**Hand-over after the visit to the robot-learning lab**

They teach robot hands by recording people at work, and they want a data-capture glove for the left hand. It is worn, not driven: it records how the fingers and thumb move, what they touch and what the wrist sees. Shifts last eight hours, indoors.

What they need:
- 17 joint angles, three for each finger and five for the thumb, each within 0.3°.
- Touch on the fingertip pads and the palm: where and in which direction, up to 20 N.
- Video of the fingers from the wrist, 1080p at 30 frames a second.
- One size, for wrists of 150 to 185 mm round, fingertips up to 18 mm broad and thumbs up to 20 mm.
- At most 350 g on the hand. Nothing that lies in the palm may be thicker than 22 mm.
- Each finger spreads through 30°, and the thumb's pad can meet the pad of every finger.
- Every joint's end of travel bears 1.3 N m, which is 20 N on the pad of a straight finger. The camera survives a 20 N knock.
- A broken lead is changed on their bench without soldering.

What it connects to:
- Their 12 V supply, with a 3.5 x 1.35 mm barrel plug; 3 W at most.
- Data by USB Type-C.
- Their wrist tracker, which slides on a dovetail rail 26 mm long, 14 mm wide at the neck, 18 mm at the top and 3 mm high. It locks with a 3 mm pin, 6 mm off the rail's middle.

Each glove ships on a hand form that stands by itself and shows it as worn.

We expect 300 a year. To win this we must build one for about 2,500 euros, and spend no more than 40,000 euros on tools for the whole product.

---

**What a fingertip does to a 2 mm pivot**

1. *Load cases.* With a finger straight, a push square to its pad passes 65 mm from the base pivot: 20 N x 65 mm = 1.3 N m. The stops must take this inside joints small enough to sit between fingers. The other cases are the camera's knock and the thumb, which hangs far out from the palm.

**Reading angles without trusting skin**

2. *A linkage with a sensor in every pivot.* A cloth glove with bend strips is lighter, but cloth slides. At 10 mm from a joint, 0.3° is only 0.05 mm of slip. Rigid links turn the movement into pivot angles.

3. *Three pivots for each finger.* One spreads and two bend. In the bending plane, the finger's three joints and the linkage's two form a loop with 5 - 3 = 2 freedoms, so two readings fix the bend. The price is that software must work out the finger's own joint angles.

4. *The chains start from a plate in the palm.* A frame on the back of the hand leaves the palm freer, but the touch pad and the thumb would then need a second frame in front. One plate carries all three. From it each link passes the thumb side of its finger to a pivot behind the finger. The stack is 2.5 mm of pad, 13.6 mm of plate and 2.4 mm of cover: 18.5 mm. Sensors beside the pivots would make it thinner, but they need gears, whose play spoils the reading.

**One cartridge, seventeen times**

5. *A magnetic angle sensor, 6.5 mm across.* A 2.5 x 1 mm magnet turns with the shaft, and a Hall chip faces it from a round board 1.2 mm away. Nothing rubs, and the angle is known at switch-on. The sleeve is 430 steel, which is soft-magnetic and keeps out the neighbours' fields; the shaft is non-magnetic 316. Sixteen cartridges share one sleeve, 5 mm long, and differ only in their shafts. The thumb's roll has a longer one.

6. *Bronze takes the stop, the ball bearing keeps the magnet true.* In the ten bending joints a flat land on the barrel meets a ridge in the yoke, on a 3 mm lever. That makes 1,300 / 3 = 430 N, or 430 / (0.85 x 8.4) = 60 MPa on the land. A 2 x 5 mm ball bearing bears only some tens of newtons, so a bush on each side shares the force.

7. *The spread stop has the shortest lever.* Its facet has a mean lever of only 1.85 mm: 700 N, and 700 / (1.5 x 4.5) = 104 MPa. Each side of the 2 mm shaft sees 350 / 3.08 = 114 MPa of shear. Bending works it harder, at the set screw's groove, where it is only 1.6 mm thick: 350 N x 0.9 mm / 0.402 mm³ = 784 MPa. Aluminium 7075-T6 bears the stop, and 316 the bending only if its bar is ordered hard-drawn, to a yield of 900 MPa; printed nylon, at some 45 MPa, wouldn't bear even the bending stops.

**A thumb that hangs on one shaft**

8. *Five axes in series:* swing, opposition, roll, base bend and outer bend. The roll shaft is overhung, and 20 N on the pad can act about 70 mm from it: 1.4 N m. In a 2 mm shaft that is 32 x 1,400 / (π x 2³) = 1,780 MPa; in a 4 mm shaft it is 223 MPa. So this joint gets a 4 mm ground shaft in two bronze bushes. Beyond it, a closed ring goes round the thumb and carries the outer pivot from both sides.

**Fingertips that feel**

9. *Rigid thimbles with soft pads.* Each holds ten three-axis Hall chips under small magnets in silicone; the palm has fourteen. Pressing or shearing the skin moves the magnets. The rooms are up to 22 mm wide, and a printed leaf on each fingernail keeps smaller fingers on the pad.

**Forty thousand euros of tools**

10. *Sintered PA12 for covers, shells, housing and camera arm.* With the form's palm there are twelve such designs. At a rough 5,000 euros a mould, moulding them costs 60,000 euros before the first piece. Printing needs no tools and allows ducts inside. Among the plastics, moulds are kept for what must be soft.

11. *A cast bridge.* It joins the palm plate to the housing round the little finger's edge, since the thumb sweeps the other side. Milling it means starting from about 50 x 37 x 41 mm of aluminium, some 200 g, for a thin curved piece. It is investment-cast in A356, and only its mating faces, seats and holes are machined.

**Leads that cross moving joints**

12. *One four-wire bus for each digit.* Separate wiring would take eight cores past a finger's base for its two bending sensors alone. The bus is a row of 0.8 mm leads with a plug at each end, out to the board in the thimble's tip, and the palm's lead is made the same way: wires soldered to these boards couldn't be changed on the lab's bench. The plugs are 1.1 mm high, but behind the middle of a finger's pad board the wall is only 0.9 mm thick. That board's second plug therefore sits 1.9 mm from its first, where the wall is 1.1 mm, as it is at the tip. The palm board's plug stands in a slot 1.4 mm deep. Moulded grips behind the covers' shoulders keep pull off the plugs. A board in the plate joins the buses to one trunk, which runs inside the bridge.

**Behind the hand**

13. *Housing, strap and camera.* The main board sits on the back of the hand, on a neoprene pad and a foam cushion. The lid carries the tracker's dovetail. Power and USB leave toward the thumb and are tied to the lid. A hooked arm carries the camera round the little-finger side. The strap's inside is 171 mm round with a 29 mm gap, under a flap that laps 40 mm.

14. *The form.* Soft foam digits plug into a hollow printed palm on an aluminium foot, so they give way as the glove goes on.

**How it is made**

- Milled 7075: plate, retainer, tabs, links, carriers and thumb pieces. The two seats of each yoke are reamed in line.
- Turned: sleeves, shafts, bushes and caps.
- Sintered PA12: the twelve designs above. Holes that must be true are drilled afterwards.
- Pressed: silicone skins and the neoprene pad, with 3° of draft where the pad's mould shuts.
- Moulded foam: the form's digits, each moulded whole and cut in two with a knife.
- Bought: ball bearings, magnets, screws, plugs, camera and ready-made leads.

**Order of assembly**

1. Build each cartridge, map its error on a jig and write its address.
2. Bond boards and skins to the thimbles, and fit the carriers.
3. Line the yokes with bushes, set in the barrels, push in the cartridges and tighten the set screws.
4. Plug in the leads and close the link covers.
5. Mount the five chains on the plate, then add the palm pad with its lead, the collector board, bridge and plate cover.
6. Sew strap and pad, and build the housing and camera arm.
7. Put everything on the form, plug in trunk and camera, close the lid, and set the zeros.

*Service:* most leads change with a cover off. The leads in the thimbles lie under silicone that peels out, and so does the palm board's plug, once the collector board is lifted off it. The roll sensor's leads need its cartridge out. The trunk's 5 mm plug can't pass the bridge's 2 mm liner, so its contacts must be threaded bare and clipped in afterwards.

**Check against the brief**

- 17 angles: met. Within 0.3°: to be tested after mapping.
- Touch to 20 N: to be tested. The thimbles' flanks feel nothing.
- Video: 1080p at 30 frames a second by the bought camera, but straight fingers are hidden: missed. The lens stands 9.5 mm in front of the palm skin and 96 mm below its top edge, so 77 mm beyond that edge, at the middle finger's pad, it sees 77 x 9.5 / 96 = 8 mm behind the skin's face. The pad lies 23 mm behind. The arm must hold the lens some 20 mm farther out.
- Wrists: met, 142 to 191 mm. Fingertips and thumbs: to be tested; the 22 mm of room narrows toward the tip.
- Mass: met, 300 g by estimate. Palm: met, 18.5 mm, though a wearer will notice it.
- Spread: met, 40° at each pivot if the neighbours make room; the fingers touch before their inner stops.
- Thumb to every finger: to be tested. The little finger needs the thumb at its stops.
- 1.3 N m at the stops: the sums above hold for bending and spread. The thimbles' screws and the thumb's other three stops are to be tested; its roll stop is the hardest worked, at 1,300 / 3.25 / (1.3 x 1.25) = 246 MPa. A finger bent fully back gives 20 N a 76 mm lever, or 1.5 N m, and a sideways push on a stretched digit can also exceed the rating. The buyer must be asked whether the stops should bear these too.
- Camera knock: to be tested. The arm sees at most 26 MPa against some 45, but the screws' hold in nylon is unproven.
- Leads without soldering: met for the palm's lead and every lead on a digit, with a plug at each end; threading the trunk is to be tested. The camera's lead is changed together with the camera, and its board's lead with that board.
- 12 V, USB and tracker: met, by a 3.5 x 1.35 mm socket, a Type-C socket and a 26 x 14/18 x 3 mm rail with its pin hole 6 mm off the middle. 3 W: to be tested; the estimate is 2.6 W.
- Eight-hour shifts: not shown; comfort and the leads' bending life must be tested.
- Stands on its form: to be tested; the foot is 60 x 40 mm under a hand 223 mm high.
- Cost and tools: not costed; quotes for 300 a year must be set against the 2,500 euros. Sintering, the cast bridge and the shared cartridge serve them. At the same rough 5,000 euros, a mould for each of the four lengths of foam digit would make nine tools and 45,000 euros, which is too much. As each digit is moulded whole and cut in two, seven remain (three skins, the pad, two foam digits and the bridge's wax): 35,000 euros, with the jigs and the mould for the leads' grips to be paid from what is left; toolmakers' quotes must show that this is enough.
- Another weak spot: the roll shaft's 0.01 mm of play over 5.75 mm lets the thumb rock 0.1° each way.

design.py (build123d, millimetres) builds the pieces and their assembly, and ends with product, the parts list, where each made piece names the folder of its shop programs. Its other words: bodies: what moves as one, the first standing still; joins: how the copies of a body hold; joints: a tree, each at 0 in the pose drawn; stops: copies that meet at the end of a range; cables: drawn only; order: each copy with the way it comes from, and how far; show: about six seconds of the product at work; bends: pressed aside as the other moves; yearly: how many are made in a year; spec: the ratings, loads, sizes and flows of such a product; drives: what moves each axis; tools: tool points with their payload. Part 1 of 4:

FILE: design.py
"""A passive exoskeleton: the wearer moves 17 joints, and each is read by its own magnetic encoder.
z runs along the fingers, x toward the little finger, and the palm faces -y."""
import math
from bisect import bisect
from collections import namedtuple
from functools import cache
from itertools import accumulate

from build123d import *


# ---------------------------------------------------------------- the joint, 17 times
ENCODER_D, ENCODER_L = 6.5, 5.0
BOND = 0.02  # play for retaining compound, of the kind that lets go when warmed
BEARING_BORE, BEARING_D, BEARING_W = 2.0, 5.0, 1.5  # ball bearing 682
RING_SPLIT = 3.3  # between its inner and outer ring
SLEEVE_LIP, SLEEVE_MOUTH = 0.3, 4.2
ENCODER_BOARD_D, ENCODER_BOARD_T = 5.6, 0.6
MAGNET_D, MAGNET_T = 2.5, 1.0  # magnetised across its diameter
COLLAR_D, COLLAR_L, HEAD_D, HEAD_L = 2.8, 0.2, 3.8, 1.2  # the shaft's head
GROOVE_DEEP, GROOVE_L = 0.2, 1.4  # round the shaft, so that the set screw's point finds it at any angle
SET_D, SET_L = 1.6, 2  # set screw
CAP_T, NOTCH_W, NOTCH_L = 0.7, 1.0, 0.9
SHOULDER = 0.4  # the step that a cartridge stops on
SIDE_PLAY = 0.2
LEAD_IN = 0.15
REAM_STOCK, REAM_SHORT, NOSE_D, NOSE_L = 0.2, 0.5, 6.1, 0.6  # the sleeve's nose passes the unreamed end of its seat
BARREL_D, BARREL, CHEEK_D = 7.5, (-3.8, 4.6), 7.8  # the barrel runs from x to x
LUG_W, LUG_T, SWIVEL_W = 6.6, 4.5, 5.6
YOKE_FLOOR = 4.1
RIDGE_AT, RIDGE_FLAT = 2.4, 0.3  # a long yoke's bridge is a ridge with flanks at 45 deg: its crest from the axis, and half its width
CAM_CORE, CAM_LAND, CAM_R = 2.0, 0.85, 1.6  # the barrel's relief for it ends in two lands, which meet the flanks over the barrel's whole length
EAR_T = BEARING_W + CAP_T
SLOT = (BARREL[0] - SIDE_PLAY, BARREL[1] + SIDE_PLAY)  # the gap of a long yoke
YOKE_WALL, YOKE_FLANGE = 0.9, 0.3  # the near cheek's wall, and the flange of its bush, on which the cartridge stops
YOKE_FACE = SLOT[0] - YOKE_WALL - YOKE_FLANGE
YOKE_BACK, YOKE_END = YOKE_FACE - ENCODER_L, 10.0
BUSH_PLAY, BUSH_PRESS, END_PLAY = 0.01, 0.02, 0.05  # bronze bushes take the force of a stop off the ball bearings
EAR_BORE, EAR_WALL, FLANGE_T, FLANGE_SEAT = 4.0, 1.0, 0.5, 5.1  # the flanged bush on each side of a short joint's lug
EAR_PLAY = 0.1  # on each side of that lug, more than ears, bushes and lug scatter together; the cartridge's bearing locates it
BUSH_L, FAR_STOCK = 1.6, 0.52  # a long yoke's bush; the bearing behind it stops where the reamer ended
NEAR_T = FLANGE_T + EAR_WALL
MAGNET_AT = -SLEEVE_LIP - BEARING_W - COLLAR_L - HEAD_L  # every shaft's back end, from the face of a short sleeve
ROLL_SHAFT, ROLL_PLAY, ROLL_GRIP = 4.0, 0.01, 3.0  # the whole thumb overhangs on this ground shaft, which runs in two bushes
ROLL_NOSE, ROLL_FLANGE = 1.8, (5.8, 0.75)  # so much longer is its sleeve; the front bush's flange reaches into the barrel's neck
ROLL_COLLAR, TAIL_BUSH_L, ROLL_LIP = (4.8, -1.0, -0.2), 2.1, 4.7  # the collar between the bushes: size, from and to; the bore behind them
ROLL_GAP = ROLL_FLANGE[1] + END_PLAY
# From the face of a short sleeve to the set screw and to the shaft's tip; the shaft's size.
Shaft = namedtuple("Shaft", "screw tip d")
SHORT, MEDIUM = (Shaft(NEAR_T + SIDE_PLAY + lug / 2, 2 * (NEAR_T + SIDE_PLAY) + lug - 0.1, BEARING_BORE) for lug in (LUG_T, SWIVEL_W))
LONG = Shaft(-YOKE_FACE, SLOT[1] - YOKE_FACE + BUSH_L + BEARING_W - 0.1, BEARING_BORE)
STUB = Shaft(ROLL_NOSE + ROLL_GAP + ROLL_GRIP / 2, ROLL_NOSE + ROLL_GAP + ROLL_GRIP, ROLL_SHAFT)
SHORT_YOKE, MEDIUM_YOKE = (NEAR_T + 2 * SIDE_PLAY + lug + EAR_T for lug in (LUG_T, SWIVEL_W))  # to the yoke's far face

# ---------------------------------------------------------------- screws; all in metal go in with thread lock
MICRO, MICRO_PILOT, MICRO_CLEAR, MICRO_SEAT = 1.2, 0.95, 1.4, 2.5  # thread-forming, in plastic only
FINE, FINE_CLEAR, PAN_HEAD, COVER_SEAT = 1.6, 1.7, (2.8, 0.5), 3.0  # M1.6 of JCIS 10-70, type 2; on a sintered cover 0.02 N m, which is 15 MPa under the head
LOW_HEAD, LOW_KEY, LOW_SEAT, LOW_SINK = (2.4, 0.8), 0.9, 2.5, 1.0  # M1.6 with a small, low head and a hexagon socket
DRILL_OUT = 0.05  # holes that must be true are sintered so much smaller, and drilled out
PITCH = {1.6: 0.35, 2: 0.4}
CLEAR = {1.6: 1.8, 2: 2.2}
SEAT = {2: 4.2}
PILOT = {1.6: 1.25, 2: 1.6}
WASHER_D, WASHER_T = 5.0, 0.3  # ISO 7089, M2
DOWEL, SHORT_DOWEL = (2, 6), (2, 4)  # ISO 2338

# ---------------------------------------------------------------- fingers
PLATE_Y = -28.0  # front face of the knuckle plate; depths on the plate count from it
LUG_FRONT = EAR_T + SIDE_PLAY
LUG_MID, LUG_BACK = LUG_FRONT + LUG_T / 2, LUG_FRONT + LUG_T
PLATE_T = SHORT_YOKE + ENCODER_L
EAR_STEP = PLATE_T - ENCODER_L - SHOULDER  # from here on each ear is wide enough for its cartridge
BASE_Y, BASE_Z = 5.6, 7.2  # from the spread axis to the base axis
TAB_TAIL, TAB_FLAT, SPREAD = 2.0, 1.9, 20  # a facet on each side of the tail stops the spread
LINK_LONG, LINK_SHORT = 43.0, 37.5
LEG_1, LEG_2 = -19, 44  # headings of the link's two legs against its chord
ARM_W, ARM_T, KNEE_R = 7.2, 2.0, 9.0
BRIDGE_END, ROOT_R, NOSE_R = 7.8, 2.0, 1.2
OUTER_HEADING, OUTER_BRIDGE = 295, (6.4, 5.4)  # the outer yoke's bridge stands behind the finger: length and width
WINDOW_TO, WINDOW_BACK = -6.6, 1.4  # the encoder shows through this window
COVER_T, COVER_R, COVER_FLOOR = 2.2, 1.4, 1.4
PEG_AT, PEG, PEG_PLAY, PEG_PILOT = (6.2, 2.1), (2.6, 1.3), 0.2, 2.7  # a peg holds the cover's outer end, screwed from the finger's side
COVER_SCREW = (5.5, 2.1)
WIRE_D, WIRE_WAY, WIRE_DEEP, BEND_R = 0.8, 1.2, 1.25, 2.5  # each lead is laid into open grooves, and bends by three diameters or more
ENCODER_PLUG, PLUG_PITCH, PLUG_PLAY = (3.0, 1.6, 1.1), 1.9, 0.2  # Hirose BM29, 2 + 2 contacts, two on each encoder; socket and potted plug are drawn as one
PLUG_SIDE = (PLUG_PITCH + ENCODER_PLUG[1]) / 2
LEAD_OFF = (PLUG_PITCH - ENCODER_PLUG[1] + WIRE_D) / 2  # a lead that leaves a plug's end lies so far off the axis
WIRE_GRIP, GRIP_PLAY, GRIP_MOUTH = (1.0, 2.0, WIRE_DEEP), 0.2, 1.0  # a stop moulded on each end of a loop: length, width, height; it bears on both shoulders of the cover's mouth
GRIP_AT = PLUG_SIDE + PLUG_PLAY
BASE_STOPS = (26, 136)  # the chord's angle above the palm's normal
OUTER_STOPS = (-66, 39)  # the thimble against the link
TONGUE_Y, TONGUE_END, TONGUE_SCREWS, TONGUE_PLAY = (-3.6, -1.2), 19.4, (11.6, 16.4), 0.1
SUNK_HEAD, SUNK_CLEAR, INSERT, INSERT_HOLE = 4.5, 2.4, (3.0, 2.5), 3.1  # ISO 10642 M2, into a heat-set insert in the thimble's spine
TAB_SET, FINGER_SET, THUMB_SET = 315, 200, 30  # headings of the set screws in the tab and the two carriers, clear of the reliefs

Finger = namedtuple("Finger", "x z ear middle spread chord link tip lean")
FINGERS = {  # pivot; heading of its ear and of the middle of its travel; spread, link, thimble and display finger as posed
    "index": Finger(-25.5, 129.5, 0, -23.5, -18.5, 39.5, LINK_LONG, 20, -1.5),
    "middle": Finger(-2.5, 138.5, 14, 0, -4, 31, LINK_LONG, 6, 1),
    "ring": Finger(20.5, 131.0, 25, 12, 8.5, 31, LINK_LONG, 1, -1),
    "little": Finger(40.0, 120.0, 38, 24, 30, 33, LINK_SHORT, 15, -2.5),
}

# ---------------------------------------------------------------- thumb
SWING_AT = (-15.0, 114.0)
SWIVEL_L, SWIVEL_Y, BLOCK_L, NECK_L = 9.9, 1.4, 12.6, 4.8  # the swivel is cranked forward to this depth, so that the block passes under the retainer
SWING_STOPS, OPPOSE_STOPS, ROLL_STOPS = (0, 90), (0, 90), (-32, 55)  # the swing runs down from under the plate's index arm, at any opposition
SWING_LAND, OPPOSE_LAND, ROLL_LAND = 2.7, 2.9, 2.6  # their stops bear from this lever outward
FORK_STOPS, TIP_STOPS = (-42, 50), (-60, 30)  # the thumb's pad reaches those of all four fingers
ROLL, FORK_TILT, THUMB_TIP = 17, -27, 12.5
BLOCK_TOP, BLOCK_BEVEL, BLOCK_COVER_T = 6.0, 2.2, 2.2
CLAMP_AT, CLAMP_HALF, SLIT_W, SLIT_L = -8.4, 4.4, 0.5, 6.6
PEEP = (-2.4, 0.0, -7.6, -5.2)  # the small window over the block's encoder
MARK, MARK_DEEP = (-4.0, -3.0, -7.3, -5.7), 0.2  # the small dent beside it
NECK_D, NECK_SKIRT, HORN_BACK = 7.4, 0.7, 4.2  # the neck's skirt covers the bush's flange; its horns end short of the fork
NECK_LEDGE, LEDGE_W = 3.9, 1.35  # the block's ledge, on which the horns land
BLOCK_DUCT = 2.8  # both leads of the roll encoder pass it with their plugs
FORK_L, FORK_R = 40.0, 3.4
FORK_BRIDGE, FORK_RIDGE = (-9.4, 8.6, 36.9, 42.1, -6.4, 0.8), 262  # closes the ring under the outer barrel: x, y, underside and edge radius; heading of its ridge
TROUGH_D, TROUGH_RIM, TROUGH_FROM, TROUGH_PLAY = 6.7, 1.6, 35.8, 0.2  # the outer leg lies open up to the encoder's back, and the cover fills it
FORK_OUTER = [(-12, -3.9, 5), (-19.5, 6, 25), (-31.5, 23, 25), (-34, 43.9, 5.5), (13.4, 43.9, 6), (22, 28, 14), (18, 13, 14), (YOKE_END, 4.4, 4), (YOKE_END, -3.9, 3.6)]
FORK_INNER = [(-11.6, 8.6, 6), (-24.2, 25, 20), (-25.8, 36.1, 3.6), (9.4, 36.1, 5), (14.1, 27, 10), (11, 16.4, 8), (3.6, 8.6, 7)]
FORK_SPLIT = [(YOKE_BACK, -6), (YOKE_BACK, 3.4, 1), (-13.2, 6.6, 3), (-27, 24, 22), (-29, 34, 10), (-29, 46)]
FORK_SCREWS = {8: [(-16.4, 5, 1.9), (-16.4, 5, -1.9)], 4: [(-31, 35.4, -1.4)]}  # length: where the heads bear; the single one stands beside the encoder's bore
FORK_THREAD = 2.0
FORK_WIRE_Z = [(1, LEAD_OFF), (2, LEAD_OFF), (5, 0), (9, 0), (24, 0.9), (FORK_L + WIRE_WAY / 2, 0.9)]  # y and z of the groove, which passes the screws
FORK_PEEP = (-9.6, -7.0, 2.4)
FORK_WINDOW = (-19.5, -16.3, 38.4, 41.0)  # the square window over the outer encoder's lead

# ---------------------------------------------------------------- thimbles, about the outer axis
# Rows: z, half width, pad side, nail side.
Thimble = namedtuple("Thimble", "rows room mouth window skin facets spring groove dimples")
FINGER_THIMBLE = Thimble(
    rows=[(3, 12, -23.5, 3.4), (16, 12.9, -23.2, 3.1), (28, 13.3, -22.3, 0.8), (38, 12.4, -20, -0.8), (46, 10.7, -16.8, -1.9), (52, 8.2, -13.2, -3.1), (55, 5.5, -10.8, -4.7), (56.3, 3, -9.2, -6.6)],
    room=[(2, 10.2, -21.6, -2.5), (16, 11.2, -21.3, -2.5), (27.5, 11.3, -20, -1.8), (33, 10.8, -16.4, -1.7), (44, 8.6, -12.2, -1.2), (49, 6.2, -9.8, -1.4), (51.5, 3, -7.4, -3)],
    mouth=(7.6, 1.03),  # height over the axis, and rise toward the pad
    window=[(8, 21), (-2, 25, 6), (-4.6, 40, 40), (-4.2, 51), (8, 58)],
    skin=[(-18.5, 10), (-13, 36, 60), (-4, 58)],
    facets=[(-14.1, 41.7, 22), (-8.9, 51.6, 50)],  # the seats of the pad's board and of the tip's: middle and tilt
    spring=[(-1.2, 22), (-1.2, 26, 8), (-3.7, 42, 3), (-2.9, 45), (-3.8, 45.2), (-4.6, 42, 3.9), (-2.2, 26.2, 8), (-2.2, 22)],  # a leaf on the nail keeps the fingertip on the pad; drawn free
    groove=[(2.4, -15.6, 35.9), (5.7, -15.2, 35.1), (9.1, -14, 33.6), (11.5, -10.8, 30.8), (11.3, -7.6, 27.2), (9.9, -5.2, 22.8), (7.8, -3.7, 18.8), (6.2, -2.8, 15)],
    dimples=[(-6.2, -0.3, 9.3), (-7.2, -3.8, 20.1)],
)
THUMB_THIMBLE = Thimble(
    rows=[(3, 12.6, -28, 3.7), (15, 13, -28, 3.4), (26, 13.2, -27.3, 2.4), (35.5, 12.4, -24.1, 1), (43, 10.9, -20.2, -0.5), (48.5, 8.8, -15.9, -1.8), (52, 6.4, -12, -3.4), (54, 3.6, -8.8, -5.2)],
    room=[(2, 10.8, -26, -2.5), (15, 11.2, -26, -2.5), (25, 11.2, -24.6, -1.4), (31, 10.7, -20.4, -0.6), (41, 8.9, -15.3, 0), (46.2, 6.4, -11.6, -0.5), (49.2, 3, -7.8, -3)],
    mouth=(6.2, 0.72),
    window=[(8, 28), (-1.2, 19.6, 3), (-9.4, 31, 16), (-8.2, 48, 40), (-4.4, 57), (8, 57)],
    skin=[(-26.5, 10), (-14.5, 41, 25), (-2, 50), (-2, 60)],
    facets=[(-18.0, 38.3, 27), (-10.9, 48.3, 50)],
    spring=None,
    groove=[(2.4, -19.9, 32.6), (5.7, -19.2, 32.2), (9.3, -17.2, 31.1), (11.4, -13.4, 28.6), (11.5, -9.8, 25.4), (10.3, -6.7, 21.8), (8, -4.3, 18.2), (6.2, -2.9, 14.8)],
    dimples=[],
)
THIMBLE_FULL = (2.3, 2.8)  # how full the section is on the pad side and on the nail side
SKIN_T, SPRING_W = 0.9, 9
WINDOW_CORNERS = (-8, 8, 26.2, 38, 3)  # in x and z: on both sides of a finger's leaf the wall ends in a land
THUMB_CROWN = 51  # the thumb's shell ends here in a land, and its skin forms the point
SPINE_WIRE_W, SPINE_WIRE_Y, SPINE_WIRE_TOP = 1.5, -1.4, 16  # the lead is sunk in a groove of the wall, and comes out in the thimble's mouth
GROOVE_D, DIMPLE = 1.3, (1.6, 1.2)
GROOVE_OPEN = 5  # the socket's window reaches so far along the groove, until the wall over it is thick enough
PAD_BOARD = [(-7.1, -8.8, 1), (7.1, -8.8, 1), (7.1, 1.9, 1), (4.8, 2.6, 1), (4.8, 7.8, 0.6), (-4.8, 7.8, 0.6), (-4.8, 2.6, 1), (-7.1, 1.9, 1)]
TIP_BOARD = [(-4.8, -2.8, 0.6), (4.8, -2.8, 0.6), (4.8, 3.2, 1), (-4.8, 3.2, 1)]
TIP_BOARD_T, CELL_PITCH = 0.4, (4.6, 5.3)
PAD_CELLS = [(i * CELL_PITCH[0], k * CELL_PITCH[1] - 0.7) for k, row in ((-1, (-1, 0, 1)), (0, (-1, 0, 1)), (1, (-0.5, 0.5))) for i in row]  # a Hall chip under each magnet; the controller works out the points between them
TIP_CELLS = [(i * CELL_PITCH[0], 0) for i in (-0.5, 0.5)]
PAD_SOCKET, PAD_LEAD, TIP_LEAD, LEAD_WINDOW = PAD_CELLS[1], (0, PAD_CELLS[1][1] + PLUG_PITCH), (0, 0), (6, 2.6)  # the socket for the thimble's lead; those for the lead between both boards, where the wall is as deep as a plug
Sensor = namedtuple("Sensor", "piece outline cells lead")
SENSORS = [Sensor("Fingertip board", PAD_BOARD, PAD_CELLS, PAD_LEAD), Sensor("Tip board", TIP_BOARD, TIP_CELLS, TIP_LEAD)]
CELL_W, CELL_H, CAPACITOR_AT, CAPACITOR_ROOM = 3.2, 1.0, 2.6, (1.3, 1.0, 0.5)  # pockets that fit a Hall chip and its capacitor
DOT_D, DOT_T, DOT_AT, DOT_HOLE = 1.5, 0.5, 2.0, 1.2  # each magnet floats on a plug of 1 mm of solid silicone, which 20 N on the pad squeezes by a tenth

# ---------------------------------------------------------------- knuckle plate, in x and z
RIM = [(-18.2, 127.4, 3), (-15, 136.2, 3), (14, 130.4, 90), (42.6, 111.6, 4), (40.8, 102.2, 4), (3.9, 102.2, 3)]
PAD = [(-17.6, 127.5, 3), (-15, 134, 3), (13.4, 128.3, 88), (41.6, 109.8, 4), (39.8, 102.9, 4), (4.2, 102.9, 3)]
RIM_H, PAD_H, PAD_R, PAD_LIP = 1.0, 2.5, 0.8, 1.2
PALM_FLOOR, PALM_BOARD_T, PAD_BOND = 1.6, 0.8, 0.1  # the skin lies unstrained in its pocket, with a bond line all round
PALM_CELLS = [(-10.5, 128), (-3.5, 126), (3.5, 124.2), (10.5, 122), (-4, 119), (3, 117), (10, 115), (17.5, 118.6), (4.5, 110), (11.5, 108.2), (18, 111.6), (25, 114.6), (25, 107.8), (32.5, 109.4)]
BEADS, BEAD_CUTTER, BEAD_H, BEAD_Y = [(1, 0.14, 0.34), (2, 0.6, 0.8), (4, 0.16, 0.84), (5, 0.2, 0.76)], 6, 0.6, (0, 0.8)  # the pad's edge, and from where to where it has a barb
PALM_LEAD, PALM_PLUG = (14.6, 111.4), (12.6, 111.4)  # the slot behind the palm board, and the plug in it; once the lead is in, the slot is filled with silicone that peels out
INDEX_ARM = [(-31.4, 120.4, 0.8), (-20.5, 120.4), (-19.6, 116.4), (-15, 114), (-13.6, 110.0), (-10.9, 109.8), (-10.4, 108.2, 1.2), (2, 108.2), (-12, 126.9), (-16.2, 132), (-18.5, 126.9, 1.7), (-31.4, 126.9, 0.8)]
ARM_NOTCH = (-26.6, INDEX_ARM[1][0], 122.1, 9.4)  # over the thumb's block: x from, x to, top, depth
EAR_SEAMS, SEAM_W = [((-7.2, 134.2), (-1.6, 133.2)), ((15.4, 127.3), (20.3, 125)), ((34, 116.8), (38.6, 113.8))], 0.4  # a fine V in the rim at the foot of three ears
EAR_W, REAR_EAR_D, EAR_L = 6.2, 8.2, 7.0
SLOT_CUTTER, SLOT_SWEEP = 22, 5.4  # the slots between the ears have the cutter's curve
BOSS_D = 8.4
RETAINER = [(-15, 109.8), (-15, 123.5, 0.9), (-1.6, 108.2, 0.4), (-10.4, 108.2, 1.2), (-10.9, 109.8)]
RECESS = [(-22, 118.6), (-15.15, 118.6), (-15.15, 123.9, 0.9), (1.4, 105.02), (-22, 105.02)]  # where it lies in the plate
RETAINER_SCREWS = [(-13.1, 118.9), (-6.7, 109.8)]
RETAINER_PINS, RETAINER_PIN_IN = [(-9.2, 114.0), (-9.6, 110.9)], 1.2
RIM_NOTCH = (-6.4, 114, 5)  # in the raised rim beside the retainer: place and length
BAY = [(-10.4, 123.4, 2), (-8.4, 131.6, 2), (13, 127.6, 85), (39.4, 110.2, 2), (37, 106.6, 2), (3.6, 106.6, 2)]  # the collector's bay
BAY_FLOOR, COLLECTOR_AT, COLLECTOR_T = 3.0, 4.6, 0.8
LEDGES = [(-14, -3.6, 125.2, 135), (31, 43, 103, 120)]  # the collector rests on these
COLLECTOR_SCREWS = [(-5.6, 127.4), (33, 109.6)]
SOCKETS = {"index": (0.5, 122, 180), "middle": (7, 124.4, 145), "ring": (11.5, 117.5, 50), "little": (22.5, 116, -5), "thumb": (5.2, 114.6, 180), "palm": (8.6, 109.8, 10)}  # place, and heading of the mouth
TRUNK_SOCKET, PALM_HOLE = (24.4, 110.6, 0), 4.0  # the palm's plug passes through the collector
PLUG = (2.0, 2.9, 6.0)  # JST SH, crimped on AWG 32: width without its ways, depth and height; socket and plug are drawn as one
SH_PITCH, TRUNK_WAYS, CAMERA_WAYS = 1.0, 4, 5  # the 3.3 V and the 5 V lead differ in their ways, so that they can't be swapped
SENSOR_SOCKET, SENSOR_PLUG = (4.2, 3.0, 0.9), (3.2, 1.4)  # JST XSR, four ways, pressed on AWG 36 cores of 0.29; drawn as one
EAR_SCREW = (5.6, -2.1)  # a screw holds the cover down at the foot of each ear: below the pivot, and beside it
BACK_SCREWS = [(-13, 130.6), (6.5, 104.6), (33, 104.6), (-9.6, 113)]
BACK_T, BACK_GRIP = 2.4, 0.8
BACK_CLEAR, BACK_SEAT = 2.0, 3.4  # ISO 273 coarse for M1.6, which takes up the sintered cover's scatter over its eight holes

# ---------------------------------------------------------------- side bridge; rows: y, x from, x to, z from, z to
BRIDGE = [(-25, 39.5, 44, 98.5, 106), (-24, 38.4, 45.6, 95.6, 109.5), (-21.5, 40.2, 47.6, 92, 111.5), (-16, 44.4, 51.4, 85.5, 103), (-9, 48.4, 56.2, 77.5, 95), (-2, 52.2, 59.4, 71, 89.6), (5, 53, 61, 68.5, 88.4), (12, 52.4, 60.6, 69, 88.4)]
BRIDGE_HORN = [(98, 41, 45.6, -23.4, -18.8), (102, 40, 46.6, -24.3, -18.2), (108, 39, 47.6, -24.7, -18.4), (111.6, 39, 47.6, -24.7, -18.6), (112.6, 39.8, 46.8, -24, -19.3)]  # beside the plate's end: z, x from, x to, y from, y to
BRIDGE_SOLE = 72.5  # it stands on the housing's wing here
FOOT = [(11.4, 103), (13.4, 98.4, 1.6), (42, 98.4), (42, 103)]
FOOT_BLEND = [(33, -23.6, -18.2, 99.2, 102.6), (37.5, -24.4, -17.4, 97.8, 103.2), (40.6, -24.3, -16.9, 95.2, 103.4), (43.4, -23.2, -15.6, 91.4, 103.4), (46.2, -19.6, -15, 90.4, 100)]  # x, y from, y to, z from, z to
FOOT_Y, FOOT_R = (-24.6, -17.2), 1.4
FOOT_SCREWS, FOOT_PINS, FOOT_SCREW_Y, FOOT_GRIP = (17, 30), (21.5, 35.5), -20.6, 1.6
SOLE_END, SOLE_STOCK, CAST_PLAY = 40.2, 0.6, 0.4  # only the foot's milled sole touches the plate; what stays as cast stands clear of it
FLANGE, FLANGE_FACE = [(45.6, 12), (48.2, 6.5, 1), (59.6, 6.5), (60.2, 12)], [(45, 70), (61, 70), (61, 91.6), (53.6, 91.6, 2), (45, 77)]  # in x and y, and in x and z; it lies on the housing's wing
WING_SCREWS = [(50.2, 75.2), (56.8, 75.2), (56.8, 88.8)]
WING_SLEEVE, SLEEVE_IN = (2.2, 3.2, 4), 1.0  # a metal sleeve round each screw takes its force off the plastic, and enters the bridge as a dowel
TRUNK_D, TRUNK_WAY, TRUNK_LINER = 1.4, 3.2, (2.0, 3.2)
TRUNK = [(43.2, -22, 102.6), (56.2, -2.6, 82), (56.2, 12, 82)]
TRUNK_MOUTH = (-23, -19.8, 102.9, 105.6, 1.2)  # in y and z: a cast pocket leads from the plate's notch into the duct
TRUNK_NOTCH = (41, 103.8, -40, 5.0)  # in the plate: place, heading and floor

# ---------------------------------------------------------------- back housing
CASE = (-16, 44, 48, 106)  # x from, x to, z from, z to
CASE_BASE, CASE_FLOOR, CASE_TOP, CASE_WALL, CASE_R = 12, 25, 34.5, 2.2, 8
LID_T, LID_R = 3.0, 2.0
LID_SCREWS = [(x, z) for x in (CASE[0] + 5, CASE[1] - 5) for z in (CASE[2] + 5, CASE[3] - 5)]
MAIN_Y, MAIN_T = 27.5, 1.0
MAIN_BOARD = (-13.6, 41, 57.4, 96.6)
MAIN_SCREWS = [(-9.6, 61), (37.6, 61), (-9.6, 93), (37.6, 93)]
USB_Z, USB_SETBACK, USB = 84, 1.2, (8.94, 3.26, 7.35)  # USB Type-C socket; both leads leave toward the thumb, clear of the wrist
USB_BOOT = (13.0, 7.0)  # room for a USB Type-C plug's overmould, 12.35 x 6.5
JACK_Z, JACK_SETBACK, JACK, JACK_BOOT = 70.4, 2.4, (8.0, 5.0, 9.3), 8.6  # socket for a 3.5 x 1.35 barrel plug, and room for its overmould
SADDLE, TIE_WAY = (-13, -5.5, 60, 66, 3.2), (3.2, 1.6)  # a cable tie holds both leads here: x from, x to, z from, z to, height
VENT_ROWS, VENT_PITCH, VENT_W, VENT_Y = [(14, CASE[3] - CASE_WALL, 9), (0, CASE[2], 3)], 4, 1.5, (28, 33)  # middle, wall, number
MAIN_SOCKETS = {"trunk": (33, 80, 90), "camera": (28, 64, 0)}
DOVETAIL = (14, 77, 26, 14, 18, 3)  # the tracker's rail: middle, length, neck, top, height
RAIL_STOP, RAIL_PIN_AT, RAIL_PIN_D = (3, 5), 6, 3.2  # the stop at its wrist end, length and height; the hole for the tracker's pin lies off the middle
WING = [(53.6, 46, 50, 2, 12), (61, 42, 55, 0, 22), (69, 36, 60.5, -2, 27), (74, 34, 62, -3, 31.5), (80, 28, 62, 2, 34.2), (87, 28, 62, 4, 34.2), (94, 32, 61.6, 4, 30)]
WING_DISH, WING_DISH_Y = [(44, 56.4), (49.2, 56.4, 1), (57.8, 70.8, 1.2), (44, 70.8)], 6  # the hollow in the wing's front, under the bridge: in x and z, and its floor
WING_GRIP = WING_SLEEVE[2] - SLEEVE_IN
WING_SEAT, WING_LAND = WASHER_D + 0.5, 23  # the screws' wells; from this y on the outer two are open to the side, so that their rims end in a land
WING_DUCT, WING_DUCT_R, WING_DUCT_SIZE = [(56.2, 11), (56.2, 20), (46.5, 31), (40, 31)], 7, (3.6, 5.8)  # in x and y; the trunk's plug passes through it
CUSHION, CUSHION_FLOOR = (-5, 33, 72, 102), 23.4  # soft foam, 15 thick when free and drawn squeezed; it draws the plate to any hand from 21 to 32 thick

# ---------------------------------------------------------------- wrist camera
LENS_AT, LENS_D, LENS_H = (3, -40), 4.8, 1.6
CAMERA_W, CAMERA_H, CAMERA_Z, CAMERA_R, CAMERA_PLAY = 8.5, 7.0, 25.8, 1.5, 0.25
CAP_TOP, CAP_END, CAP_SCREWS, CAP_GRIP = 26.8, 8.6, [(-5.7, 0), (5.8, 3.7)], 0.8  # the head's floor is a screwed cap that backs the camera
CAMERA_PAD, PAD_SEAT, LEAD_SLOT = (6, 0.8), 0.5, (2, 2.6)  # foam under the camera (width, free thickness), the gap that it is squeezed to, and the slot up which its lead slides
CAMERA_BOARD, CAMERA_BOARD_AT = (20, 2.5, 7), (27, 72)  # its USB bridge, taped on the main board
CAMERA_PLUG, CAMERA_PLUG_AT, CAMERA_LEAD = (2.4, 1.4, 6), (33, 72), (1.6, 14)  # the head's micro-coaxial lead, size and cores, ends in a slim plug that passes the duct
CAMERA_HEAD = [(24.4, 5.8, 5.6), (25.2, 7, 6.4), (27, 7.6, 6.9), (30, 7.5, 6.9), (33, 7, 6.4), (34.2, 6.2, 5.7)]  # z, half length, half width
HOOK = [(5, -40, 29.2), (16, -38.5, 27.8), (30, -28, 28), (43, -11, 31), (49, 6, 36.5), (46, 20, 41.5), (36, 28, 43.5)]
HOOK_D, HOOK_FLARE, DUCT_D = 8.6, (13, 9.6), 4.6
HOOK_FOOT = (7.5, 41, 23.5, 33, 38.6)  # x from, x to, y from, y to, underside
HOOK_SCREWS, HOOK_PINS, HOOK_SCREW_Y, HOOK_GRIP, HOOK_EXIT = (15.5, 22), (10.6, 26.6), 29, 2.5, 32

# ---------------------------------------------------------------- band, pad and display hand
BAND_Z, FLAP_Z, BAND_T = (13, 34), (13.5, 34), 2.0
BAND_OPENS = (71, 107)  # in degrees round the band's back: a gap of 30 mm under the flap, which laps 40 mm; it fits wrists of 142 to 191 mm
WRIST = (32.4, 21, 16.5)  # inside the band: half width, half depth, end radius
WRIST_X, WRIST_LEAN, WRIST_TURN = 1.8, 7, -15
FLAP_END = 206  # the overlap ends here, in degrees round the band's end
TAPE_FROM, TAPE_TO, TAPE_Z, TAPE_T = 128, 200, (15.5, 31.5), 0.5  # hook tape under it
PAD_TONGUE = (-2, 22, 22, 38)  # sewn over the flap: x from, x to, z from, z to
PAD_T, PAD_TOP = 2.0, 129
PAD_DRAFT = 3  # its ends, step, opening and tongue lean by this angle, on which the halves of its mould shut
PAD_STEP, PAD_OPENING = (75, -9), (-80, -48, 80, 116, 5)  # its edge steps back at this height, to this y, and is cut away round the thumb
PAD_EDGE = [(-80, -22), (-48, -7, 30), (-36, 3.4, 10), (70, 15)]  # in x and y
# Rows: z, x from, x to, palm side, back, fullness, how far the ball of the thumb stands forward, twist.
PALM = [(34.2, -30.2, 36.6, -22.6, 22.6, 2.2, 0, -0.15), (42, -37.5, 40.2, -22.5, 21.5, 2.3, 1, -0.1), (52, -46, 44.4, -22, 21, 2.4, 4, -0.05), (64, -55.5, 47.4, -20, 20, 2.5, 8, 0), (76, -63, 48, -18, 19, 2.6, 13, 0), (85, -67.5, 49.5, -15, 18, 2.7, 15, 0),
        (94, -62, 51, -13, 18, 2.8, 12, 0), (101, -49, 53, -12, 18.5, 2.8, 4, 0), (108, -38.5, 56, -12, 19.5, 2.8, 0, 0), (118, -36, 59, -12, 21, 2.9, 0, 0), (130, -36.5, 60, -12, 21.5, 3, 0, 0), (142, -37, 60, -11.5, 20.5, 3, 0, 0)]
PAD_FOOT = PALM[0][0] + 0.1
KNUCKLES = [(-45, 130.5), (-6, 140, 60), (66, 111)]
PALM_WALL, SOCKET_GRIP = 2.0, 0.6
INDEX_NOTCH, NOTCH_TURN, NOTCH_FROM = [(-28.2, 138), (-21, 117.5, 7), (-7.2, 117.5, 7), (-7.2, 138)], 25, 23  # the index's socket is open to the back, under the pad: outline, its turn about z, and from where it is cut
THUMB_SEAT = (26, (0, -15.6))  # the thumb's socket keeps its full wall up to this plane: its tilt and a point, in x and z about the outer axis
STUMP, STUMP_X, STUMP_H, STUMP_TAPER, STUMP_R = (30.2, 20.2, 16.5), -0.7, 13, 3, 1.2  # the foot; an oval of arcs with a small edge radius, so that it stands
SPIGOT_X, SPIGOT_IN, SPIGOT_L, SPIGOT_PLAY = 0.4, 3.0, 7.5, 0.25  # it goes into the wrist
# Rows about the outer axis: z, x, half width, pad side, nail side.
FINGER_FORM = [(-56, 1.2, 3, -22, -18), (-53.5, 1.2, 6, -23.4, -14.6), (-48, 1.2, 8.4, -23.4, -10), (-41, 1.2, 9.8, -21, -5.2), (-33, 1.2, 10.4, -18.8, -2), (-22, 1.2, 10.7, -19, -1.8), (-3, 0.8, 10.7, -21, -4.2), (16, 0, 10.3, -20.9, -3.9),
               (27, 0, 10.2, -19.6, -2.8), (34, 0, 9.9, -15.8, -1.9), (44, 0, 8.2, -12, -1.4), (48.5, 0, 5.8, -9.7, -1.9), (50.6, 0, 2.6, -7.2, -3.6)]
THUMB_FORM = [(-61, -1.6, 3, -36, -31), (-58, -1.2, 6, -39, -26), (-48, 0.8, 7.6, -38, -22), (-36, 2.8, 9, -35, -16.6), (-24, 3, 10.6, -31.6, -11.6), (-12, 0.8, 12, -27.8, -5.8), (0, 0, 11.6, -25.6, -4.2), (15, 0, 10.4, -25, -4),
              (25, 0, 10.6, -24, -2.4), (32, 0, 10.4, -19.6, -1), (41, 0, 8.8, -15.2, -1.8), (46.2, 0, 6.2, -11.7, -3.8), (48.8, 0, 2.6, -8.4, -5.6)]
FINGER_CREASE, THUMB_CREASE = 225, 188  # each digit is moulded whole and cut in two along this heading from the outer axis; its lengths are bonded there and bend as one


# ================================================================ modelling helpers
X, Y, Z = Vector(1, 0, 0), Vector(0, 1, 0), Vector(0, 0, 1)
AXES = {"x": (Plane.YZ, X), "y": (Plane.XZ, Y), "z": (Plane.XY, Z)}
CUT, KEEP = Mode.SUBTRACT, Mode.INTERSECT
UPRIGHT = (Align.CENTER, Align.CENTER, Align.MIN)
Bore = namedtuple("Bore", "kind at way d depth lead stock", defaults=[0, REAM_STOCK])  # kind: drill, duct, flat, ream, seat, tap or tap through


def polar(r, angle, about=(0, 0)):
    return about[0] + r * math.cos(math.radians(angle)), about[1] + r * math.sin(math.radians(angle))


def disc(d, at=(0, 0)):
    with BuildSketch() as s:
        with Locations(at):
            Circle(d / 2)
    return s.sketch


def outline(corners, grow=0):
    """A polygon; a corner's third number is its radius."""
    with BuildSketch() as s:
        Polygon(*[c[:2] for c in corners], align=None)
        for c in corners:
            if len(c) > 2 and c[2]:
                fillet(s.vertices().sort_by_distance((c[0], c[1], 0))[0], c[2])
        if grow:
            offset(amount=grow)
    return s.sketch


def rect(u0, u1, v0, v1, r=0):
    return outline([(u0, v0, r), (u1, v0, r), (u1, v1, r), (u0, v1, r)])


def tongue(d, length):
    """A round end about the origin, with a straight tail along u."""
    with BuildSketch() as s:
        Circle(d / 2)
        Rectangle(length, d, align=(Align.MIN, Align.CENTER))
    return s.sketch


def lane(points, width=WIRE_WAY, radius=BEND_R):
    """A groove's outline along some points, with round bends."""
    with BuildSketch() as s:
        with BuildLine():
            FilletPolyline(*points, radius=radius) if points[2:] else Line(*points)
        trace(line_width=width)
    return s.sketch


def turned(sketch, angle, at=(0, 0)):
    return Pos(*at) * Rot(0, 0, angle) * sketch


def span(axis, sketch, a, b, mode=Mode.ADD):
    """Extrudes a sketch from a to b along an axis; the sketch's u and v are the other two axes, in order."""
    plane, way = AXES[axis]
    return extrude(Pos(way * a) * (plane * sketch), amount=b - a, dir=way, mode=mode)


def rod(at, way, d, length):
    return Solid.make_cylinder(d / 2, length, Plane(Vector(at), z_dir=way))


def drill(bores):
    """Cuts holes. A tapped hole stands at its major diameter, and its pilot goes three pitches on; a seat is reamed nearly to the flat floor of its pilot; a duct ends in the drill's point."""
    for b in bores:
        add(rod(b.at, b.way, b.d, b.depth), mode=CUT)
        if b.kind == "tap":
            add(rod(b.at, b.way, PILOT[b.d], b.depth + 3 * PITCH[b.d]), mode=CUT)
        if b.kind == "duct":
            add(Solid.make_cone(b.d / 2, 0, 0.3 * b.d, Plane(Vector(b.at) + b.way * b.depth, z_dir=b.way)), mode=CUT)
        if b.kind == "seat":
            add(rod(b.at, b.way, b.d - b.stock, b.depth + REAM_SHORT), mode=CUT)
        if b.lead:
            add(Solid.make_cone(b.d / 2 + b.lead, b.d / 2 - b.lead, 2 * b.lead, Plane(Vector(b.at), z_dir=b.way)), mode=CUT)


def undersize(bores):
    return [b._replace(d=b.d - DRILL_OUT) for b in bores]


def screw_seat(at, way, clear, seat, grip, above=20):
    """A clearance hole with its counterbore; at is where the head bears."""
    return [Bore("drill", at, way, clear, grip), Bore("flat", Vector(at) - Vector(way) * above, way, seat, above)]


def pipe(points, d):
    with BuildPart() as p:
        with BuildLine():
            path = Spline(*points)
        with BuildSketch(Plane(path @ 0, z_dir=path % 0)):
            Circle(d / 2)
        sweep()
    return p.part


def even(rows, count):
    """Rows at even steps, on curves that pass through the given ones and never overshoot them."""
    steps = [math.hypot(b[0] - a[0], max(abs(v - u) for u, v in zip(a[1:5], b[1:5]))) for a, b in zip(rows, rows[1:])]
    rates = [[(v - u) / h for u, v in zip(a, b)] for a, b, h in zip(rows, rows[1:], steps)]
    slopes = [rates[0], *([2 * p * q / (p + q) if p * q > 0 else 0 for p, q in zip(a, b)] for a, b in zip(rates, rates[1:])), rates[-1]]
    run, out = [0, *accumulate(steps)], []
    for i in range(count):
        s = i * run[-1] / (count - 1)
        k = min(bisect(run, s) - 1, len(steps) - 1)
        t, h = (s - run[k]) / steps[k], steps[k]
        out.append([(1 + 2 * t) * (1 - t) ** 2 * a + t * (1 - t) ** 2 * h * p + t * t * (3 - 2 * t) * b + t * t * (t - 1) * h * q for a, b, p, q in zip(rows[k], rows[k + 1], slopes[k], slopes[k + 1])])
    return out


def oval(axis, at, u0, u1, v0, v1, full, lean=0, twist=0, points=24):
    """A closed section. full: 2 is an ellipse and 3 is fuller, for the low and the high side of v; lean draws the low end of u toward low v, and twist shears v along u."""
    plane, way = AXES[axis]
    ring = []
    for k in range(points):
        c, s = polar(1, 90 + 360 * k / points)
        n = (full[0] + full[1]) / 2 + (full[1] - full[0]) / 2 * math.tanh(3 * s)
        r = (abs(c) ** n + abs(s) ** n) ** (-1 / n)
        t = min(max((-r * c - 0.1) / 0.9, 0), 1)
        ring.append(plane.from_local_coords(((u0 + u1 + (u1 - u0) * r * c) / 2, (v0 + v1 + (v1 - v0) * r * s) / 2 - lean * t * t * (3 - 2 * t) + twist * (u1 - u0) / 2 * r * c)) + way * at)
    return Face(Wire([Edge.make_spline(ring, periodic=True, parameters=list(range(points + 1)))]))


def body(axis, rows, full=(2.3, 2.3), count=16):
    """A smooth solid through rows: place, u from, u to, v from, v to, and fullness, lean and twist if they vary."""
    with BuildPart() as p:
        loft([oval(axis, *r[:5], (r[5], r[5]) if r[5:] else full, *r[6:]) for r in even(rows, count)])
    return p.part


def grown(rows, by):
    """Rows of a body that lies this far outside the given one, measured square to its sides."""
    out = []
    for k, r in enumerate(rows):
        a, b = rows[max(k - 1, 0)], rows[min(k + 1, len(rows) - 1)]
        out.append((r[0], *(r[i] + by * (-1) ** i * math.hypot(1, (b[i] - a[i]) / (b[0] - a[0])) for i in range(1, 5)), *r[5:]))
    return out


def spun(profile):
    """Revolves a half section (radius, z) about z."""
    return revolve(Plane.XZ * outline(profile), Axis.Z)


def facing(at, way, side=None):
    """A place at a point, with its z along way and its x toward side."""
    return Location(Plane(Vector(at), x_dir=side, z_dir=way))


def spot(place, point):
    return (place * Pos(Vector(point))).position


def aim(place, way):
    return spot(place, way) - place.position


# ================================================================ the encoder cartridge; z = 0 is its face
def sleeve_profile(roll=False):
    """Soft-magnetic sleeve: a lip for the bearing, and a step at the back for the board. The roll joint's is longer, and has its lip behind its two bushes."""
    out, seat, step = (ENCODER_D - BOND) / 2, (BEARING_D + BOND) / 2, ENCODER_BOARD_D / 2 + 0.05
    back = -ENCODER_L - roll * ROLL_NOSE
    front, behind, lip = (seat, ROLL_LIP / 2, MAGNET_AT - ROLL_NOSE) if roll else (SLEEVE_MOUTH / 2, seat, -SLEEVE_LIP)
    return [(front, 0), (NOSE_D / 2, 0), (NOSE_D / 2, -NOSE_L), (out, -NOSE_L - 0.2), (out, back), (step, back), (step, back + ENCODER_BOARD_T), (behind, back + ENCODER_BOARD_T), (behind, lip), (front, lip)]


def make_sleeve(roll=False):
    with BuildPart() as p:
        spun(sleeve_profile(roll))
    return p.part


def make_roll_sleeve():
    return make_sleeve(True)


def shaft_profile(size):
    """Non-magnetic shaft with a cup for the magnet; z = 0 is the face of a short sleeve."""
    r, collar, cup = (size.d - BOND) / 2, -SLEEVE_LIP - BEARING_W, MAGNET_D / 2 + 0.025
    head, back, small, big = collar - COLLAR_L, MAGNET_AT, COLLAR_D / 2, HEAD_D / 2
    return [(0, size.tip), (r - LEAD_IN, size.tip), (r, size.tip - LEAD_IN), (r, collar), (small, collar), (small, head), (big, head), (big, back), (cup, back), (cup, back + MAGNET_T), (0, back + MAGNET_T)]


def make_shaft(size):
    with BuildPart() as p:
        spun(shaft_profile(size))
        span("z", disc(size.d) - disc(size.d - 2 * GROOVE_DEEP), size.screw - GROOVE_L / 2, size.screw + GROOVE_L / 2, CUT)
    return p.part


def make_short_shaft():
    return make_shaft(SHORT)


def make_medium_shaft():
    return make_shaft(MEDIUM)


def make_long_shaft():
    return make_shaft(LONG)


def roll_shaft_profile():
    """Two journals with a collar between them; the magnet lies in the rear one."""
    r, (collar, low, high) = (ROLL_SHAFT - ROLL_PLAY) / 2, ROLL_COLLAR
    return [(0, STUB.tip), (r - LEAD_IN, STUB.tip), (r, STUB.tip - LEAD_IN), (r, high), (collar / 2, high), (collar / 2, low), (r, low), (r, MAGNET_AT + LEAD_IN), (r - LEAD_IN, MAGNET_AT), *shaft_profile(STUB)[-3:]]


def make_roll_shaft():
    with BuildPart() as p:
        spun(roll_shaft_profile())
    return p.part


def make_encoder_board():
    with BuildPart() as p:
        span("z", disc(ENCODER_BOARD_D), 0, ENCODER_BOARD_T)
    return p.part


CAP_PROFILE = [(0, 0), (BEARING_D / 2 - 0.1, 0), (BEARING_D / 2, -0.1), (BEARING_D / 2, -CAP_T), (SLEEVE_MOUTH / 2, -CAP_T), (SLEEVE_MOUTH / 2, 0.1 - CAP_T), (0, 0.1 - CAP_T)]


def make_bearing_cap():
    """Its rim stands on the bush's flange, clear of the shaft."""
    with BuildPart() as p:
        spun(CAP_PROFILE)
    return p.part

def make_notched_cap():
    with BuildPart() as p:
        spun(CAP_PROFILE)
        span("z", turned(tongue(NOTCH_W, 2), 0, (BEARING_D / 2 - NOTCH_L + NOTCH_W / 2, 0)), -1, 1, CUT)
    return p.part


def flanged(bore, body, length, flange, thick):
    """Half section of a bush, from its small end to its flange; z = 0 is the flange's underside."""
    return [(bore / 2, thick - length), (body / 2 - 0.1, thick - length), (body / 2, thick - length + 0.1), (body / 2, 0), (flange / 2, 0), (flange / 2, thick), (bore / 2, thick)]


BUSH_BORE = BEARING_BORE + BUSH_PLAY
BUSH_PROFILE = [(BUSH_BORE / 2, 0), (BEARING_D / 2, 0), (BEARING_D / 2, BUSH_L), (SLEEVE_MOUTH / 2, BUSH_L), (SLEEVE_MOUTH / 2, BUSH_L - 0.1), (BUSH_BORE / 2, BUSH_L - 0.1)]
EAR_BUSH = flanged(BUSH_BORE, EAR_BORE + BUSH_PRESS, NEAR_T + SIDE_PLAY - EAR_PLAY, BEARING_D, FLANGE_T)
YOKE_BUSH = flanged(BUSH_BORE, BEARING_D, BARREL[0] - END_PLAY - YOKE_FACE, NOSE_D, YOKE_FLANGE)
ROLL_BUSH = flanged(ROLL_SHAFT, BEARING_D, ROLL_NOSE + ROLL_FLANGE[1] - ROLL_COLLAR[2], *ROLL_FLANGE)


def make_stop_bush():
    """Takes the stop's force off the far bearing; its rim stands on that bearing's outer ring."""
    with BuildPart() as p:
        spun(BUSH_PROFILE)
    return p.part


def make_ear_bush():
    """Pressed in up to its flange; its small end stands out of the ear and guides the lug."""
    with BuildPart() as p:
        spun(EAR_BUSH)
    return p.part


def make_yoke_bush():
    """Takes side loads and half of the stop's force off the cartridge's bearing; the cartridge holds its flange down."""
    with BuildPart() as p:
        spun(YOKE_BUSH)
    return p.part


def make_tail_bush():
    """The roll shaft's second support, round the magnet."""
    return make_ring(ROLL_SHAFT, BEARING_D, TAIL_BUSH_L)


def make_roll_bush():
    """Lies between the shaft's collar and the barrel's neck."""
    with BuildPart() as p:
        spun(ROLL_BUSH)
    return p.part


def make_dowel(d, length):
    with BuildPart() as p:
        span("z", disc(d), 0, length)
        chamfer(p.edges().filter_by(GeomType.CIRCLE), d / 10)
    return p.part


def make_ring(bore, outside, length):
    with BuildPart() as p:
        span("z", disc(outside), 0, length)
        span("z", disc(bore), 0, length, CUT)
    return p.part


def make_magnet(d, t):
    with BuildPart() as p:
        Cylinder(d / 2, t, align=UPRIGHT)
    return p.part


def make_socket_screw(d, length, head, high, key):
    with BuildPart() as p:
        spun([(0, high), (head / 2 - 0.1, high), (head / 2, high - 0.15), (head / 2, 0), (d / 2, 0), (d / 2, 0.2 - length), (d / 2 - 0.2, -length), (0, -length)])
        with BuildSketch(Plane.XY.offset(high)):
            RegularPolygon(key / 2, 6, major_radius=False)
        extrude(amount=-0.55 * high, mode=CUT)
    return p.part


def make_cap_screw(d, length):
    return make_socket_screw(d, length, {1.6: 3.0, 2: 3.8}[d], d, 1.5)


def make_low_screw(length):
    return make_socket_screw(FINE, length, *LOW_HEAD, LOW_KEY)


def make_set_screw():
    with BuildPart() as p:
        spun([(0, 0), (SET_D / 2, 0), (SET_D / 2, 0.2 - SET_L), (SET_D / 2 - 0.2, -SET_L), (0, -SET_L)])
        with BuildSketch():
            RegularPolygon(0.35, 6, major_radius=False)
        extrude(amount=-0.8, mode=CUT)
    return p.part


def make_pan_screw(d, length, head, high, point):
    """Cross recessed; point is the length and the end diameter of its tip."""
    with BuildPart() as p:
        spun([(0, high), (0.33 * head, high), (head / 2, 0.58 * high), (head / 2, 0), (d / 2, 0), (d / 2, point[0] - length), (point[1] / 2, -length), (0, -length)])
        with BuildSketch(Plane.XY.offset(high)):
            Rectangle(0.55 * head, 0.14 * head)
            Rectangle(0.14 * head, 0.55 * head)
        extrude(amount=-0.6 * high, mode=CUT)
    return p.part


def make_tapping_screw(d, length):
    return make_pan_screw(d, length, 1.9 * d, 0.83 * d, (0.8 * d, 0.2 * d))


def make_fine_screw(length):
    return make_pan_screw(FINE, length, *PAN_HEAD, (0.2, 1.2))


def make_sunk_screw(d, length):
    with BuildPart() as p:
        spun([(0, 0), (SUNK_HEAD / 2, 0), (d / 2, (d - SUNK_HEAD) / 2), (d / 2, 0.2 - length), (d / 2 - 0.2, -length), (0, -length)])
        with BuildSketch():
            RegularPolygon(0.65, 6, major_radius=False)
        extrude(amount=-0.8, mode=CUT)
    return p.part


def make_insert():
    with BuildPart() as p:
        span("z", disc(INSERT[0]) - disc(2), -INSERT[1], 0)
    return p.part


def make_socket(ways):
    """JST SH socket with its plug, standing on z = 0."""
    wide = PLUG[0] + ways * SH_PITCH
    with BuildPart() as p:
        Box(wide, PLUG[1], 4.25, align=UPRIGHT)
        Box(wide - 1, PLUG[1] - 0.6, PLUG[2], align=UPRIGHT)
    return p.part


def make_sensor_socket():
    """JST XSR socket, lying on z = 0, with its plug toward +x."""
    wide, deep, high = SENSOR_SOCKET
    with BuildPart() as p:
        Box(deep, wide, high, align=UPRIGHT)
        span("z", rect(0, deep / 2 + SENSOR_PLUG[1], -SENSOR_PLUG[0] / 2, SENSOR_PLUG[0] / 2), 0.1, high)
    return p.part


def make_encoder_plug():
    """Stands on z = 0. The cover over it keeps the plug in its socket."""
    with BuildPart() as p:
        Box(*ENCODER_PLUG, align=UPRIGHT)
    return p.part


def make_camera_plug():
    with BuildPart() as p:
        Box(*CAMERA_PLUG, align=(Align.CENTER, Align.MIN, Align.CENTER))
    return p.part


def make_wire_grip():
    """The lead runs along x, and pulls toward +x."""
    with BuildPart() as p:
        Box(*WIRE_GRIP, align=(Align.MIN, Align.CENTER, Align.CENTER))
        span("x", disc(WIRE_D), 0, WIRE_GRIP[0], CUT)
    return p.part


def make_dc_socket():
    """For a 3.5 x 1.35 barrel plug; its mouth is at z = 0, and it lies on y = 0."""
    with BuildPart() as p:
        span("z", rect(-JACK[0] / 2, JACK[0] / 2, 0, JACK[1], 0.4), 0, JACK[2])
        span("z", disc(3.9, (0, JACK[1] / 2)), 0, JACK[2] - 1, CUT)
        span("z", disc(1.35, (0, JACK[1] / 2)), 1, JACK[2] - 1)
    return p.part


def make_usb_socket():
    """USB Type-C; its mouth is at z = 0, and it lies on y = 0."""
    with BuildPart() as p:
        span("z", rect(-USB[0] / 2, USB[0] / 2, 0, USB[1], 1.2), 0, USB[2])
        span("z", rect(-4.17, 4.17, 0.35, 2.91, 1.1), 0, 6.2, CUT)
        span("z", rect(-3.35, 3.35, 1.28, 1.98), 1.4, 6.2)
    return p.part


def camera_outline(by):
    half = CAMERA_W / 2 + by
    return rect(-half, half, -half, half, CAMERA_R + by)


def make_camera_board():
    with BuildPart() as p:
        Box(*CAMERA_BOARD, align=(Align.CENTER, Align.MIN, Align.CENTER))
    return p.part


def make_camera_module():
    with BuildPart() as p:
        span("z", camera_outline(0), 0, CAMERA_H)
        span("z", disc(LENS_D), CAMERA_H, CAMERA_HEAD[-1][0] - CAMERA_Z + LENS_H / 2)
        drill([Bore("flat", (0, 0, CAMERA_HEAD[-1][0] - CAMERA_Z + LENS_H / 2), -Z, LENS_D - 1.4, 0.3)])
    return p.part


# ================================================================ what lugs and yokes share
def bearing_of(point):
    return math.degrees(math.atan2(point[1], point[0]))


def on_flank(along, side=1):
    """A point so far down one flank of a ridge that stands at +u."""
    u, v = polar(along, 45, (RIDGE_AT, RIDGE_FLAT))
    return u, side * v


def yoke_gap(heading, at=(0, 0)):
    """Cuts the slot for a barrel, and leaves the bridge's ridge standing at that heading."""
    wide = on_flank(8)[1]
    span("x", turned(outline([on_flank(8, -1), on_flank(0, -1), on_flank(0), on_flank(8), (-wide, wide), (-wide, -wide)]), heading, at), *SLOT, CUT)


def cam(first, last):
    """A barrel's section, relieved for a ridge that heads from first to last; at each end of that travel a land lies flat on a flank."""
    r = BARREL_D / 2
    reach = math.sqrt(r**2 - (RIDGE_AT - RIDGE_FLAT) ** 2 / 2) - (RIDGE_AT + RIDGE_FLAT) / math.sqrt(2)
    rim, heel = on_flank(reach), on_flank(reach - CAM_LAND)
    inner, centre = math.hypot(*heel), CAM_CORE + CAM_R
    root = bearing_of(heel) - math.degrees(math.acos((centre**2 + inner**2 - CAM_R**2) / (2 * centre * inner)))
    a, b = ([polar(r, end + side * bearing_of(rim)), polar(inner, end + side * bearing_of(heel)), polar(CAM_CORE, end + side * root)] for end, side in ((first, -1), (last, 1)))
    with BuildSketch() as s:
        with BuildLine():
            ThreePointArc(b[0], polar(r, (first + last) / 2 + 180), a[0])
            ThreePointArc(a[2], polar(CAM_CORE, (first + last) / 2), b[2])
            for points, side in ((a, 1), (b, -1)):
                Line(*points[:2])
                RadiusArc(*points[1:], side * CAM_R)
        make_face()
    return s.sketch


def horned(d, first, last, ledge, land):
    """A hub with two horns, for a flat ledge that heads from first to last; each horn lands on one edge of it."""
    def horn(end, side):
        corners = [(math.hypot(ledge, lever), bearing_of((ledge, lever))) for lever in (land, CHEEK_D / 2)]
        feet = [(d / 2, angle + way * math.degrees(math.acos(d / 2 / r))) for (r, angle), way in zip(corners, (-1, 1))]
        return [polar(r, end + side * angle) for r, angle in (feet[0], *corners, feet[1])]

    a, b = horn(first, -1), horn(last, 1)
    with BuildSketch() as s:
        with BuildLine():
            Polyline(*a)
            Polyline(*b)
            ThreePointArc(a[0], polar(d / 2, (first + last) / 2), b[0])
            ThreePointArc(b[-1], polar(d / 2, (first + last) / 2 + 180), a[-1])
        make_face()
    return s.sketch


def barrel(first, last, at=(0, 0)):
    span("x", turned(cam(first, last), 0, at), *BARREL)


def barrel_bore(at=(0, 0)):
    return shaft_bore((BARREL[1], *at), -X, BARREL[1] - BARREL[0])


def grip_room(at, heading):
    """A cover's pocket for a grip, and the narrower mouth by which the loop leaves."""
    half = (WIRE_GRIP[1] + GRIP_PLAY) / 2
    with BuildSketch() as s:
        add(rect(-2 * PLUG_PLAY, WIRE_GRIP[0], -half, half))
        add(rect(0, WIRE_GRIP[0] + 2, -GRIP_MOUTH / 2, GRIP_MOUTH / 2))
    return turned(s.sketch, heading, at)


def encoder_room(at, plugs, loop):
    """A cover's room for an encoder's two plugs, which lie along one heading, and for the loop that leaves on another."""
    u, v = ENCODER_PLUG[0] / 2 + PLUG_PLAY, PLUG_SIDE + PLUG_PLAY
    with BuildSketch() as s:
        add(turned(rect(-u, u, -v, v, PLUG_PLAY), plugs, at))
        add(grip_room(polar(GRIP_AT, loop, at), loop))
    return s.sketch


def shaft_bore(at, way, length):
    return Bore("ream", at, way, BEARING_BORE, length, LEAD_IN)


def set_screw_hole(centre, side, out):
    return Bore("tap through", Vector(centre) + side * out, -side, SET_D, out - 0.6)


def low_seat(at, way):
    """The counterbore of a low head, with a chamfered mouth."""
    return Bore("flat", at, way, LOW_SEAT, LOW_SINK, LEAD_IN)


def cartridge_seat(face, way, deep=ENCODER_L):
    """face is where the cartridge stops."""
    return Bore("seat", Vector(face) - way * deep, way, ENCODER_D, deep - REAM_SHORT, LEAD_IN)


def yoke_bores(face, way):
    """A long yoke: the cartridge's seat, and in line with it those of the near bush, the far bush and the far bearing."""
    return [cartridge_seat(Vector(face) + way * YOKE_FLANGE, way, ENCODER_L + YOKE_FLANGE), Bore("seat", Vector(face), way, BEARING_D + BOND, SLOT[1] - YOKE_FACE + BUSH_L + BEARING_W, 0, FAR_STOCK)]


def far_flange_seat(at, way):
    return Bore("flat", at, way, FLANGE_SEAT, CAP_T + FLANGE_T)


def ear_bores(face, way, length, far=True):
    """A short yoke: the cartridge's seat, and in line with it those of both bushes, each with room for its flange."""
    face = Vector(face)
    return [cartridge_seat(face, way), Bore("flat", face, way, FLANGE_SEAT, FLANGE_T), Bore("ream", face, way, EAR_BORE, length), *[far_flange_seat(face + way * length, -way)] * far]
